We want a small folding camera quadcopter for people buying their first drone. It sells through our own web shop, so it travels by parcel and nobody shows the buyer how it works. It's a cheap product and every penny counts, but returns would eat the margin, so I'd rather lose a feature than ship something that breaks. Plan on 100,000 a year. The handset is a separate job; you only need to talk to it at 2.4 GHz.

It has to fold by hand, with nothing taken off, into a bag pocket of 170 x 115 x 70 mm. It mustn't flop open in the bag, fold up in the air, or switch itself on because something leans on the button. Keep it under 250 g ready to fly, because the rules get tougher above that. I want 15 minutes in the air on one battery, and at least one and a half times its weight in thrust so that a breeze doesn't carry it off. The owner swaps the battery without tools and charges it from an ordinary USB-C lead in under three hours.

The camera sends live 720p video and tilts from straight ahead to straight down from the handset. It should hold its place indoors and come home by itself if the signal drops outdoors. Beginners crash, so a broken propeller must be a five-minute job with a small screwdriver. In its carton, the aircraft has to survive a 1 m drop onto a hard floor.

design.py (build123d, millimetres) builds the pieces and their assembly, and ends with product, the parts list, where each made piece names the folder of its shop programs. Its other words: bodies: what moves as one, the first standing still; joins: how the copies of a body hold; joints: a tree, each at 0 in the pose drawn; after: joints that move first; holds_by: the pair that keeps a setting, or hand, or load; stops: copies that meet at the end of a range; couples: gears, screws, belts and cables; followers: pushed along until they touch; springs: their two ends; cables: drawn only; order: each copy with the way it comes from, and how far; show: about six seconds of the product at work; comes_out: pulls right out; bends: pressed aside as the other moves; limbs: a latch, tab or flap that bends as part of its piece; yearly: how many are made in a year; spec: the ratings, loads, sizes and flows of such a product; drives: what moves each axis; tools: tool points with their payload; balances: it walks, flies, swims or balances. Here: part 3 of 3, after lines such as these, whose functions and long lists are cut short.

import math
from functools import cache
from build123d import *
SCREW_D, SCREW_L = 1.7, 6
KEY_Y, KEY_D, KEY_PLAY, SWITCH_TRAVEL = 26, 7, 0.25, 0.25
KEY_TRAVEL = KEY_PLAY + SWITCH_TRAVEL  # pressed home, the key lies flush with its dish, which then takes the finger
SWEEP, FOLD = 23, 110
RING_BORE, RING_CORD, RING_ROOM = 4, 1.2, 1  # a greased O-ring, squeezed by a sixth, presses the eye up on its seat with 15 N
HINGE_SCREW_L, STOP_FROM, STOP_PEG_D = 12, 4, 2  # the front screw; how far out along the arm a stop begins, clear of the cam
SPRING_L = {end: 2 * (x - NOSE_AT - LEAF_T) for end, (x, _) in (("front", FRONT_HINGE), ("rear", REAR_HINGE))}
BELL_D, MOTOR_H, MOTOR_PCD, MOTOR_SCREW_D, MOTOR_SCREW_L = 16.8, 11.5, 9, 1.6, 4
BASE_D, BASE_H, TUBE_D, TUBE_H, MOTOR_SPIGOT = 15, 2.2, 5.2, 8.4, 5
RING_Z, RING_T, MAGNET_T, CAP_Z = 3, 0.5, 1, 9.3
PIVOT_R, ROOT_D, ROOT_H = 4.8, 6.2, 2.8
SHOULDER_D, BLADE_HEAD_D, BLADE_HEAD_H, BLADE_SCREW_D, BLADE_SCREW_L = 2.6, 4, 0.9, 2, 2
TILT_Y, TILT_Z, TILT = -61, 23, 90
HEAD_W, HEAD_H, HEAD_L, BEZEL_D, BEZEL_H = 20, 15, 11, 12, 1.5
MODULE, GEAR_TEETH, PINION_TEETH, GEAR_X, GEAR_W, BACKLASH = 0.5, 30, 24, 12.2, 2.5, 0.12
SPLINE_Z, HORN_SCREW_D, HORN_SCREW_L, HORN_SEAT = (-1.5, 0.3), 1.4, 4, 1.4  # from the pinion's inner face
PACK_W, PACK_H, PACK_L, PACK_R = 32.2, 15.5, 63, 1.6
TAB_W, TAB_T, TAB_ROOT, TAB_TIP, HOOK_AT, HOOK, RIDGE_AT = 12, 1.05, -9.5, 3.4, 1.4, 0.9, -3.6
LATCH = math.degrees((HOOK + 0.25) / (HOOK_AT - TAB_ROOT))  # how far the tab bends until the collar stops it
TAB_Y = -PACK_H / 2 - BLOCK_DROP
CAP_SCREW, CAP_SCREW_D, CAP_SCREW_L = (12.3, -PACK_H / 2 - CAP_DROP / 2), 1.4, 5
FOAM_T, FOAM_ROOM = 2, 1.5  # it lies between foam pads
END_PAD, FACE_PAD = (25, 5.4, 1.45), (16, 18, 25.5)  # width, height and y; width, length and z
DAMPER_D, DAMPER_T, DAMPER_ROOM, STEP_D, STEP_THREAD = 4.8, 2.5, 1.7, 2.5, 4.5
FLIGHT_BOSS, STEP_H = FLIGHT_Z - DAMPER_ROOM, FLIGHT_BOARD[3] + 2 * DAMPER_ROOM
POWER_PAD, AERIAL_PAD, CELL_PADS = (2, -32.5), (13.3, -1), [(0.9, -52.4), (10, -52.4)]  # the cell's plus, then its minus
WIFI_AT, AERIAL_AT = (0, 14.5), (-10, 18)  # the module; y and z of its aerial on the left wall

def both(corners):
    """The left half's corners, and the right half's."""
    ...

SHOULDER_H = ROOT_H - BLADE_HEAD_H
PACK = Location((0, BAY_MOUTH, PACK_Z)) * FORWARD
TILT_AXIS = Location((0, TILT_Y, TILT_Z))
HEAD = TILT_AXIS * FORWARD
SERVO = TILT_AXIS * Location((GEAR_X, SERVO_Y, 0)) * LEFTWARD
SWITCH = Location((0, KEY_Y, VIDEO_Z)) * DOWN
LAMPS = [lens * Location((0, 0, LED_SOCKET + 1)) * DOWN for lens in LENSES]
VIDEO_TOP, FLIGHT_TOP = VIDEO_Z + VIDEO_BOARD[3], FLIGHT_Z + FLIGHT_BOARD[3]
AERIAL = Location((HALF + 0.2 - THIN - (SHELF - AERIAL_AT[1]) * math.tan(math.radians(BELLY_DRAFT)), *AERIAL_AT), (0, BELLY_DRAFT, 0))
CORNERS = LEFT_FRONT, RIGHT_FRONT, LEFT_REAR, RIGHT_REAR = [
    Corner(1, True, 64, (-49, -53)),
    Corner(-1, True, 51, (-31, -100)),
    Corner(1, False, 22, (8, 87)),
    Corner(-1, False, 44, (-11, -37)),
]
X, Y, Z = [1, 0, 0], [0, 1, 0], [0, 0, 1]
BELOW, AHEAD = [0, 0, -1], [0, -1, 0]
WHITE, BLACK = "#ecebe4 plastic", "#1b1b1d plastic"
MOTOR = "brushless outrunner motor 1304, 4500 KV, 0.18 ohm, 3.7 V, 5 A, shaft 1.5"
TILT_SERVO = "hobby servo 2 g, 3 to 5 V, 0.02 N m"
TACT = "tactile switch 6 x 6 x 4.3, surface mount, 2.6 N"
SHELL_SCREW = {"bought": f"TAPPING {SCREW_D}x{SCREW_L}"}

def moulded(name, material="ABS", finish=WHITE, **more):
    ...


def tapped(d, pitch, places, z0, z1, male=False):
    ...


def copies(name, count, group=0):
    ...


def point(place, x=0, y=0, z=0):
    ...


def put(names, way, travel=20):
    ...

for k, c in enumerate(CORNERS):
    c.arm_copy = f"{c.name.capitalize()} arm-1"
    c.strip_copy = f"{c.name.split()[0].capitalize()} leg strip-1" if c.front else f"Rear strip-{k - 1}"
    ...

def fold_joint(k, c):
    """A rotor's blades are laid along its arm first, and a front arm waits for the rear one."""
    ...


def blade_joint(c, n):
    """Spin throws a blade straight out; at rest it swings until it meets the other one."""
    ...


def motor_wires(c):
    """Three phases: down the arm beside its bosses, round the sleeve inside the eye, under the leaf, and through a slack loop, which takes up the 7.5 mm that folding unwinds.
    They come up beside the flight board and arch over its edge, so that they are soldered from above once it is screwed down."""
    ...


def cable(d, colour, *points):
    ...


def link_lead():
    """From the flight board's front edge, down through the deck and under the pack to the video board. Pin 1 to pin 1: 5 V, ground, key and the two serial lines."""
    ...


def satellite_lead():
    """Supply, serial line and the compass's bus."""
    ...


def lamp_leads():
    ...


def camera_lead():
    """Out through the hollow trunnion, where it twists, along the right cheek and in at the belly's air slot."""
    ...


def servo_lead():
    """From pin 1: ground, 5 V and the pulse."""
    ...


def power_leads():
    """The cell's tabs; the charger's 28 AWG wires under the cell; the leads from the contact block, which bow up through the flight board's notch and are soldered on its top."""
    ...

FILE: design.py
def aerials():
    (x, y), (u, v) = AERIAL_PAD, WIFI_AT
    return [
        cable(0.6, "grey", (x, y, FLIGHT_TOP), (x, y - 0.5, FLIGHT_TOP + 3), (x - 0.3, y - 4, FLIGHT_TOP + 4.5), (x - 2, y - 14, FLIGHT_TOP + 4.5), (x - 4, y - 28, FLIGHT_TOP + 4.2)),
        cable(1.1, "grey", (u + 5, v + 5, VIDEO_TOP + 2.4), (u + 9, v + 4.5, VIDEO_TOP + 3), (u + 14, v - 2, VIDEO_TOP + 4.5), point(AERIAL, -1.5, 11, 0), point(AERIAL, -0.7, 0, 0)),
    ]


def arm_steps(k, c):
    """A front ring lies on its step before the arm comes; a rear one is stretched over the post's tip after it."""
    way = Z if c.front else BELOW
    fitted = [put(f"@{c.name} arm", way, 45), put(f"Hinge ring-{k + 1}", way)]
    return [
        {"group": f"{c.name} arm", "steps": [
            {"put": [c.arm_copy]},
            put(c.stator_copies + c.rotor_copies, Z),
            put(copies("Motor screw", 3, k), BELOW),
            put(c.strip_copy, BELOW),
            put(c.strip_screws, BELOW),
        ]},
        *(fitted[::-1] if c.front else fitted),
    ]


def detent_steps(end, leaves, way):
    """Both leaves are squeezed onto their spring, and go in between the open arms as one."""
    return [
        {"group": f"{end} detent", "steps": [{"put": [leaves[0]]}, put(f"{end} detent spring-1", [-1, 0, 0]), put(leaves[1], [-1, 0, 0])]},
        put(f"@{end} detent", way),
    ]


def spin(turns):
    return {f"{c.name} rotor": c.stowed - c.hand * 360 * turns for c in CORNERS}


def each(what):
    return {joint: value for c in CORNERS for joint, value in getattr(c, what).items()}


def folds(front, angle):
    return {f"{c.name} fold": angle for c in CORNERS if c.front == front}


WAYS = {6: "Six-way", 5: "Five-way", 4: "Four-way", 3: "Three-way"}
ON_FLIGHT_BOARD, ON_VIDEO_BOARD = ["Six-way {}-1", "Five-way {}-1", "Four-way {}-1"], ["Five-way {}-2", "Four-way {}-2", "Three-way {}-1"]
FLIGHT_HEADERS, FLIGHT_PLUGS, VIDEO_HEADERS, VIDEO_PLUGS = ([name.format(half) for name in names] for names in (ON_FLIGHT_BOARD, ON_VIDEO_BOARD) for half in ("socket", "plug"))
CELL_FOAM = copies("End pad", 2) + copies("Face pad", 2)

product = {
    "name": "Folding camera quadcopter",
    "yearly": 100000,
    "pieces": {
        **moulded("Hull"), **moulded("Top cover"), **moulded("Belly shell"),
        **moulded("Left front arm", "PC-ABS"), **moulded("Right front arm", "PC-ABS"), **moulded("Left rear arm", "PC-ABS"), **moulded("Right rear arm", "PC-ABS"),
        **moulded("Left leg strip"), **moulded("Right leg strip"), **moulded("Rear strip"),
        **moulded("Detent leaf", "acetal (POM)", "white plastic", flexible=True),
        **{f"{end.capitalize()} detent spring": {"folder": f"{end}_detent_spring", "material": "stainless steel 304", "finish": "steel"} for end in SPRING_L},
        **moulded("Clockwise blade", "PA6-GF30", "#33363b plastic"), **moulded("Anticlockwise blade", "PA6-GF30", "#33363b plastic"),
        **moulded("Upper bracket", finish=BLACK), **moulded("Lower bracket", finish=BLACK),
        **moulded("Camera front", finish=BLACK), **moulded("Camera back", finish=BLACK),
        **moulded("Tilt gear", "acetal (POM)", "white plastic"), **moulded("Servo pinion", "acetal (POM)", "white plastic"),
        **moulded("Lamp lens", "PC", "clear"), **moulded("Power key", "PC", "clear"),
        **moulded("Pack sleeve"), **moulded("Pack cap", "PC-ABS"),
        "Flight board": {"folder": "flight_board", "material": "FR4", "finish": "blue plastic"},
        "Video board": {"folder": "video_board", "material": "FR4", "finish": "green plastic"},
        "Protection board": {"folder": "protection_board", "material": "FR4", "finish": "green plastic"},
        "Charger board": {"folder": "charger_board", "material": "FR4", "finish": "green plastic"},

        "Motor base": {"bought": MOTOR, "material": "aluminium", "finish": "black anodised", "grams": 0.9,
                       "threads": tapped(MOTOR_SCREW_D, 0.35, [tuple(at.position)[:2] for at in PolarLocations(MOTOR_PCD / 2, 3)], 0, BASE_H)},
        "Motor stator": {"bought": MOTOR, "material": "electrical steel", "finish": "dark grey paint", "grams": 1.8},
        "Motor winding": {"bought": MOTOR, "material": "copper", "finish": "copper", "grams": 1.5},
        "Motor bearing": {"bought": MOTOR, "material": "bearing steel", "finish": "steel", "grams": 0.13},
        "Motor cap": {"bought": MOTOR, "material": "aluminium", "finish": "chrome", "grams": 1.0,
                       "threads": tapped(BLADE_SCREW_D, 0.4, both([(PIVOT_R, 0)]), MOTOR_H, CAP_Z)},
        "Motor ring": {"bought": MOTOR, "material": "steel", "finish": "#4a4036 paint", "grams": 1.25},
        "Motor magnets": {"bought": MOTOR, "material": "neodymium", "finish": "nickel", "grams": 1.35},
        "Motor shaft": {"bought": MOTOR, "material": "steel", "finish": "steel", "grams": 0.16},
        "Motor clip": {"bought": MOTOR, "material": "spring steel", "finish": "blackened steel", "grams": 0.01},
        "Servo case": {"bought": TILT_SERVO, "material": "ABS", "finish": "blue plastic", "grams": 2},
        "Servo output": {"bought": TILT_SERVO, "material": "acetal", "finish": "white plastic", "grams": 0.1,
                         "threads": tapped(HORN_SCREW_D, -0.63, [(0, 0)], SPLINE_Z[1], SPLINE_Z[1] - HORN_SCREW_L)},
        "Camera module": {"bought": "camera module 720p, 30 frames a second, with H.264 encoder, 2.5 Mbit/s over USB, 3.3 V 0.6 W", "material": "plastic", "finish": "black plastic", "grams": 1.3},
        "Gap filler": {"bought": "thermal gap filler, low-volatile silicone putty, 3 W/m K, bead of 0.24 ml", "material": "silicone", "finish": "grey rubber", "grams": 0.65},
        "Camera window": {"bought": "glass disc 9 x 0.5", "material": "glass", "finish": "clear", "grams": 0.08},
        "Downward camera": {"bought": "optical flow sensor module with lens, 3.3 V 0.1 W", "material": "plastic", "finish": "black plastic", "grams": 0.6},
        "Satellite receiver": {"bought": "GNSS receiver with patch aerial and compass, 15 x 15 x 6, 3 V 0.1 W", "material": "ceramic", "finish": "#c9b79a paint", "grams": 3.4},
        "Switch body": {"bought": TACT, "material": "pa6", "finish": "black plastic", "grams": 0.25},
        "Switch button": {"bought": TACT, "material": "pom", "finish": "grey plastic", "grams": 0.025},
        "Nose lamp": {"bought": "LED 3", "finish": "clear"},
        "Cell": {"bought": "lithium polymer pouch cell 102852, 3.7 V, 1800 mAh, 15 C", "material": "aluminium foil pouch", "finish": "aluminium", "grams": 34},
        "End pad": {"bought": f"self-adhesive EVA foam pad {END_PAD[0]} x {END_PAD[1]} x {FOAM_T}", "material": "foam", "finish": "black rubber", "grams": 0.04},
        "Face pad": {"bought": f"self-adhesive PU foam pad {FACE_PAD[0]} x {FACE_PAD[1]} x {FOAM_T}", "material": "foam", "finish": "black rubber", "grams": 0.05},
        "Contact block": {"bought": "battery blade connector, 4 blades at 3 mm, 10 A a blade", "material": "nylon and brass", "finish": "black plastic", "grams": 1},
        "Pack socket": {"bought": "battery blade socket, 4 ways at 3 mm, 10 A a way", "material": "nylon and phosphor bronze", "finish": "black plastic", "grams": 0.9},
        "Board damper": {"bought": f"soft PU foam washer {STEP_D} x {DAMPER_D} x {DAMPER_T}, 0.06 MPa", "material": "foam", "finish": "black rubber", "grams": 0.01},
        "Hinge ring": {"bought": f"ORING {RING_BORE}x{RING_CORD}", "material": "rubber EPDM"},
        **{f"{name} socket": {"bought": f"JST SH socket, {ways} ways at 1 mm, 1 A", "material": "nylon", "finish": "white plastic", "grams": 0.02 * ways} for ways, name in WAYS.items()},
        **{f"{name} plug": {"bought": f"JST SH plug, {ways} ways at 1 mm, 1 A", "material": "nylon", "finish": "white plastic", "grams": 0.015 * ways} for ways, name in WAYS.items()},
        "Wi-Fi aerial": {"bought": "flexible 2.4 GHz aerial 24 x 6, self-adhesive, with U.FL lead", "material": "copper on polyimide", "finish": "black plastic", "grams": 0.1},
        "Flight board screw": {"bought": f"step tapping screw {SCREW_D} x {STEP_THREAD}, step {STEP_D} x {STEP_H:g}, cross recess", "material": "steel", "finish": "nickel", "grams": 0.37,
                               "threads": tapped(SCREW_D, -0.6, [(0, 0)], 0, -STEP_THREAD, True)},
        "Blade screw": {"bought": f"propeller shoulder screw M2 x {BLADE_SCREW_L}, shoulder {SHOULDER_D} x {SHOULDER_H:g}, cross recess, with locking patch", "material": "steel", "finish": "nickel", "grams": 0.2,
                        "threads": tapped(BLADE_SCREW_D, 0.4, [(0, 0)], 0, -BLADE_SCREW_L, True)},
        "Motor screw": {"bought": f"ISO7045 M{MOTOR_SCREW_D}x{MOTOR_SCREW_L}"},  # bought with a locking patch on its thread
        "Front hinge screw": {"bought": f"TAPPING {SCREW_D}x{HINGE_SCREW_L}"},

        "Pinion screw": {"bought": f"TAPPING {HORN_SCREW_D}x{HORN_SCREW_L}"},
        "Pack screw": {"bought": f"TAPPING {CAP_SCREW_D}x{CAP_SCREW_L}"},
        **{f"{what} screw": SHELL_SCREW for what in ("Cover", "Belly", "Rear hinge", "Strip", "Leg", "Bracket", "Mount", "Video board", "Contact")},
    },
    "bodies": {
        "body": ["Hull-1"],
        **{f"{c.name} arm": [c.arm_copy, c.strip_copy, *c.stator_copies, *copies("Motor screw", 3, k), *c.strip_screws] for k, c in enumerate(CORNERS)},
        **{f"{c.name} rotor": [*c.rotor_copies, *copies("Blade screw", 2, k)] for k, c in enumerate(CORNERS)},
        **{joint: [blade] for c in CORNERS for joint, blade in zip(c.blade_joints, c.blade_copies)},
        "camera": ["Camera front-1", "Camera back-1", "Camera module-1", *copies("Gap filler", 2), "Camera window-1", "Tilt gear-1"],
        "pinion": ["Servo pinion-1", "Servo output-1", "Pinion screw-1"],
        "key": ["Power key-1"],
        "button": ["Switch button-1"],
        "pack": ["Pack sleeve-1", "Pack cap-1", *copies("Pack screw", 2), "Protection board-1", "Charger board-1", "Pack socket-1", "Cell-1", *CELL_FOAM],
    },
    "joins": [
        *[[lamp, lens, "glue"] for lamp, lens in zip(copies("Nose lamp", 2), copies("Lamp lens", 2))],
        ["Camera back-1", "Camera front-1", "glue"],
        ["Wi-Fi aerial-1", "Belly shell-1", "glue"],
        ["Satellite receiver-1", "Hull-1", "glue"],  # double-sided tape
        *[[pad, "Cell-1", "glue"] for pad in CELL_FOAM],
        *[[socket, board, "solder"] for sockets, board in ((FLIGHT_HEADERS, "Flight board-1"), (VIDEO_HEADERS, "Video board-1")) for socket in sockets],
        *[[plug, socket, "press"] for plug, socket in zip(FLIGHT_PLUGS + VIDEO_PLUGS, FLIGHT_HEADERS + VIDEO_HEADERS)],  # their friction locks let them be pulled again
        ["Camera window-1", "Camera front-1", "glue"],
        ["Servo pinion-1", "Servo output-1", "press"],
        ["Downward camera-1", "Video board-1", "solder"],
        ["Switch body-1", "Video board-1", "solder"],
        ["Pack socket-1", "Protection board-1", "solder"],
        *[["Cell-1", board, "glue"] for board in ("Protection board-1", "Charger board-1")],  # insulating double-sided tape on its lower face
    ],
    "joints": [
        *[fold_joint(k, c) for k, c in enumerate(CORNERS)],
        *[{"name": f"{c.name} rotor", "type": "hinge", "on": f"{c.name} arm", "moves": f"{c.name} rotor", "at": point(c.rotor), "axis": Z} for c in CORNERS],
        *[blade_joint(c, n) for c in CORNERS for n in (0, 1)],
        {"name": "camera tilt", "type": "hinge", "on": "body", "moves": "camera", "at": point(TILT_AXIS), "axis": X, "range": [0, TILT]},
        {"name": "servo", "type": "hinge", "on": "body", "moves": "pinion", "at": point(SERVO), "axis": X},
        {"name": "power key", "type": "slide", "on": "body", "moves": "key", "at": point(SWITCH), "axis": Z, "range": [0, KEY_TRAVEL]},
        {"name": "switch", "type": "slide", "on": "body", "moves": "button", "at": point(SWITCH), "axis": Z, "range": [0, SWITCH_TRAVEL]},
        {"name": "pack", "type": "slide", "on": "body", "moves": "pack", "at": point(PACK), "axis": Y, "range": [0, PACK_L + 10], "comes_out": True, "after": {"latch": LATCH}, "holds_by": ["Pack cap-1", "Belly shell-1"]},
    ],
    "limbs": [{"name": "latch", "of": "Pack cap-1", "box": [[-TAB_W / 2 - 0.4, TAB_Y - 2, TAB_ROOT], [TAB_W / 2 + 0.4, TAB_Y + 2, TAB_TIP + 1]],
               "at": point(PACK, 0, TAB_Y + TAB_T / 2, TAB_ROOT), "axis": [-1, 0, 0], "range": [0, LATCH]}],
    "stops": [
        *[{"joint": f"{c.name} fold", "at": at, "between": [c.arm_copy, "Hull-1" if c.front else "Belly shell-1"]} for c in CORNERS for at in (0, FOLD)],
        {"joint": "pack", "at": 0, "between": ["Pack sleeve-1", "Hull-1"]},
        {"joint": "power key", "at": 0, "between": ["Power key-1", "Belly shell-1"]},
        {"joint": "switch", "at": SWITCH_TRAVEL, "between": ["Switch button-1", "Switch body-1"]},
        {"joint": "latch", "at": LATCH, "between": ["latch", "Pack sleeve-1"]},
    ],
    "followers": [{"joint": "switch", "between": ["Switch button-1", "Power key-1"], "toward": -1}],
    "bends": [[f"Detent leaf-{k + 1}", c.arm_copy] for k, c in enumerate(CORNERS)],
    "springs": [
        {"copy": f"{left.end.capitalize()} detent spring-1", "from": ["body", point(left.spring_seat)], "to": ["body", point(right.spring_seat)]}
        for left, right in (CORNERS[:2], CORNERS[2:])
    ],
    "couples": [{"follows": "servo", "drive": "camera tilt", "ratio": -GEAR_TEETH / PINION_TEETH, "between": ["Servo pinion-1", "Tilt gear-1"]}],
    # 2.1 mN m an ampere, and 0.35 A idle: full thrust of 0.86 N takes 8 mN m (0.5 of it for the tails' drag) and 4.1 A at 10,000 rpm, hover half of that torque; 5 A peak.
    # That is 2.22 V of back EMF, 0.9 V in winding, wires and bridge, and 0.54 V in the pack's 31 milliohms: a cell at 3.7 V gives it, and 1.8 times the weight
    "drives": [
        *[{"joint": f"{c.name} rotor", "by": [c.stator_copies[1], c.rotor_copies[2]], "rated": 0.008, "peak": 0.01, "speed": 60000} for c in CORNERS],
        {"joint": "camera tilt", "by": ["Servo case-1", "Servo output-1"], "rated": 0.01, "peak": 0.022, "speed": 40},
    ],
    "tools": [{"on": "Camera window-1", "at": point(HEAD, 0, 0, HEAD_L + BEZEL_H), "payload_kg": 0}],
    "balances": True,
    # Rails
    #   VBAT  cell, 3.7 V, 17.5 A at full thrust, 21 A peak, 6.5 A in hover: tabs, 30 A fuse and guard on the protection board, two blades a pole, two 18 AWG leads to the flight board
    #   VSW   VBAT behind the flight board's power latch, 1.2 A: the lamps, the 3V0 regulator and the step-up converter
    #   3V0   AP2127K on the flight board, from VSW, 0.12 A: processor, inertial sensor, barometer, radio, satellite receiver, four speed controllers
    #   5V    MT3608 step-up on the flight board, from VSW down to 2 V, 0.55 A: by the link lead the video board and the servo
    #   3V3   TLV62569 step-down on the video board, from 5V, 0.55 A: Wi-Fi module, both cameras, status lamp
    #   VBUS  USB-C on the pack, 5 V, 0.9 A: switching charger with the cell's thermistor; 1 A by two wires and a 1.5 A fuse to the protection board
    # Loads and inputs
    #   Rotors: one sensorless controller each (EFM8, gate buffer and three half bridges of SiS415 and CSD16327), 4.1 A, three 26 AWG wires; no brake or encoder
    #   Tilt servo and its potentiometer: pulse from the Wi-Fi module, three-core lead. Camera: H.264 over USB, four-core lead
    #   Satellite receiver and compass: serial line and I2C of the flight board's processor, six-core lead
    #   Downward camera and power key: soldered under the video board; the key reaches the latch by the link lead
    #   Nose lamps: one low-side switch on the flight board, two cores each
    #   Stop: holding the key drops the latch, and so does the watchdog if the processor hangs. The speed controllers then have no supply, and all gates fall shut;
    #   pulling the pack isolates all. A low cell or a lost signal in the air brings the aircraft home by satellite
    "cables": [*[wire for c in CORNERS for wire in motor_wires(c)], *power_leads(), *link_lead(), *satellite_lead(), *lamp_leads(), camera_lead(), *servo_lead(), *aerials()],
    "order": [
        {"put": ["Hull-1"]},
        *[step for k, c in enumerate(CORNERS) if not c.front for step in arm_steps(k, c)],
        put("Contact block-1", BELOW, 30),
        put(copies("Contact screw", 2), BELOW, 30),
        {"group": "camera head", "steps": [
            {"put": ["Camera front-1"]},
            put("Camera window-1", AHEAD),
            put("Camera module-1", Y),
            put(copies("Gap filler", 2), Y),
            put("Tilt gear-1", Y),
            put("Camera back-1", Y),
        ]},
        {"group": "servo", "steps": [{"put": ["Servo case-1", "Servo output-1"]}, put("Servo pinion-1", X), put("Pinion screw-1", X)]},
        {"group": "tilt drive", "steps": [{"put": ["@camera head"]}, put("@servo", Y)]},
        {"group": "camera unit", "steps": [
            {"put": ["Upper bracket-1"]},
            put("@tilt drive", BELOW, 25),
            put("Lower bracket-1", BELOW),
            put(copies("Bracket screw", 3), BELOW),
        ]},
        put("@camera unit", BELOW, 30),
        put(copies("Mount screw", 2), Z),
        {"group": "video board", "steps": [{"put": ["Video board-1"]}, put(VIDEO_HEADERS, Z), put(["Switch body-1", "Switch button-1"], BELOW), put("Downward camera-1", BELOW)]},
        {"group": "belly", "steps": [
            {"put": ["Belly shell-1"]},
            {"put": ["Wi-Fi aerial-1"], "path": [[-5, 0, 0], [0, 0, 30]]},
            put("Power key-1", Z, 40),
            put("@video board", Z, 40),
            put(copies("Video board screw", 4), Z, 40),
            put(VIDEO_PLUGS, Z, 40),
        ]},
        # The rear spring would spread the hull's open tail: from here until the belly is screwed on, the hull lies on its back in a nest that holds both wings
        *detent_steps("Rear", copies("Detent leaf", 2, 1), BELOW),
        put("@belly", BELOW, 40),
        put(copies("Belly screw", 4) + copies("Rear hinge screw", 2), BELOW, 30),
        *[step for k, c in enumerate(CORNERS) if c.front for step in arm_steps(k, c)],
        *detent_steps("Front", copies("Detent leaf", 2), Z),
        put("Satellite receiver-1", Z),
        *[step for k, lamp in enumerate(LAMPS, 1) for step in (
            {"group": f"lamp {k}", "steps": [{"put": [f"Lamp lens-{k}"]}, put(f"Nose lamp-{k}", list(-Plane(lamp).z_dir))]},
            put(f"@lamp {k}", Z),
        )],
        put(copies("Board damper", 4), Z),
        {"group": "flight board", "steps": [{"put": ["Flight board-1"]}, put(FLIGHT_HEADERS[:2], Z), put(FLIGHT_HEADERS[2], BELOW)]},
        put("@flight board", Z),
        put(copies("Board damper", 4, 1), Z),
        put(copies("Flight board screw", 4), Z),
        *[{"put": plugs, "path": [[0, -6, 0], [0, 0, 20]]} for plugs in (FLIGHT_PLUGS[2:], FLIGHT_PLUGS[:2])],
        put("Top cover-1", Z),
        put(copies("Cover screw", 4) + copies("Front hinge screw", 2), BELOW, 60),
        *[put([c.blade_copies[n] for c in CORNERS], Z) for n in (1, 0)],
        put(copies("Blade screw", 8), Z),
        {"group": "cell and boards", "steps": [{"put": ["Protection board-1"]}, put("Pack socket-1", Z), put("Cell-1", Z), put("Charger board-1", BELOW),
                                               *[put(pad, way) for pad, way in zip(CELL_FOAM, (Y, Z, BELOW, Z))]]},
        {"group": "pack", "steps": [
            {"put": ["Pack sleeve-1"]},
            put("@cell and boards", Y, 80),
            put("Pack cap-1", Y),
            put(copies("Pack screw", 2), AHEAD, 70),
        ]},
        put("@pack", Y, 80),
    ],
    "show": [
        {"light": True, "seconds": 0.3},
        {"move": spin(1) | each("flying"), "seconds": 0.8},
        {"move": spin(7) | {"camera tilt": TILT}, "seconds": 1.5, "steady": True},
        {"move": spin(10) | {"camera tilt": 0}, "seconds": 1, "steady": True},
        {"move": each("blades_in"), "seconds": 0.5},
        {"move": folds(False, FOLD), "seconds": 0.7},
        {"move": folds(True, FOLD), "seconds": 0.7},
        {"move": folds(True, 0), "seconds": 0.6},
        {"move": folds(False, 0), "seconds": 0.6},
    ],
    "spec": {"grams": 170, "volts": 3.7, "watts": 24, "run_hours": 0.25},
}
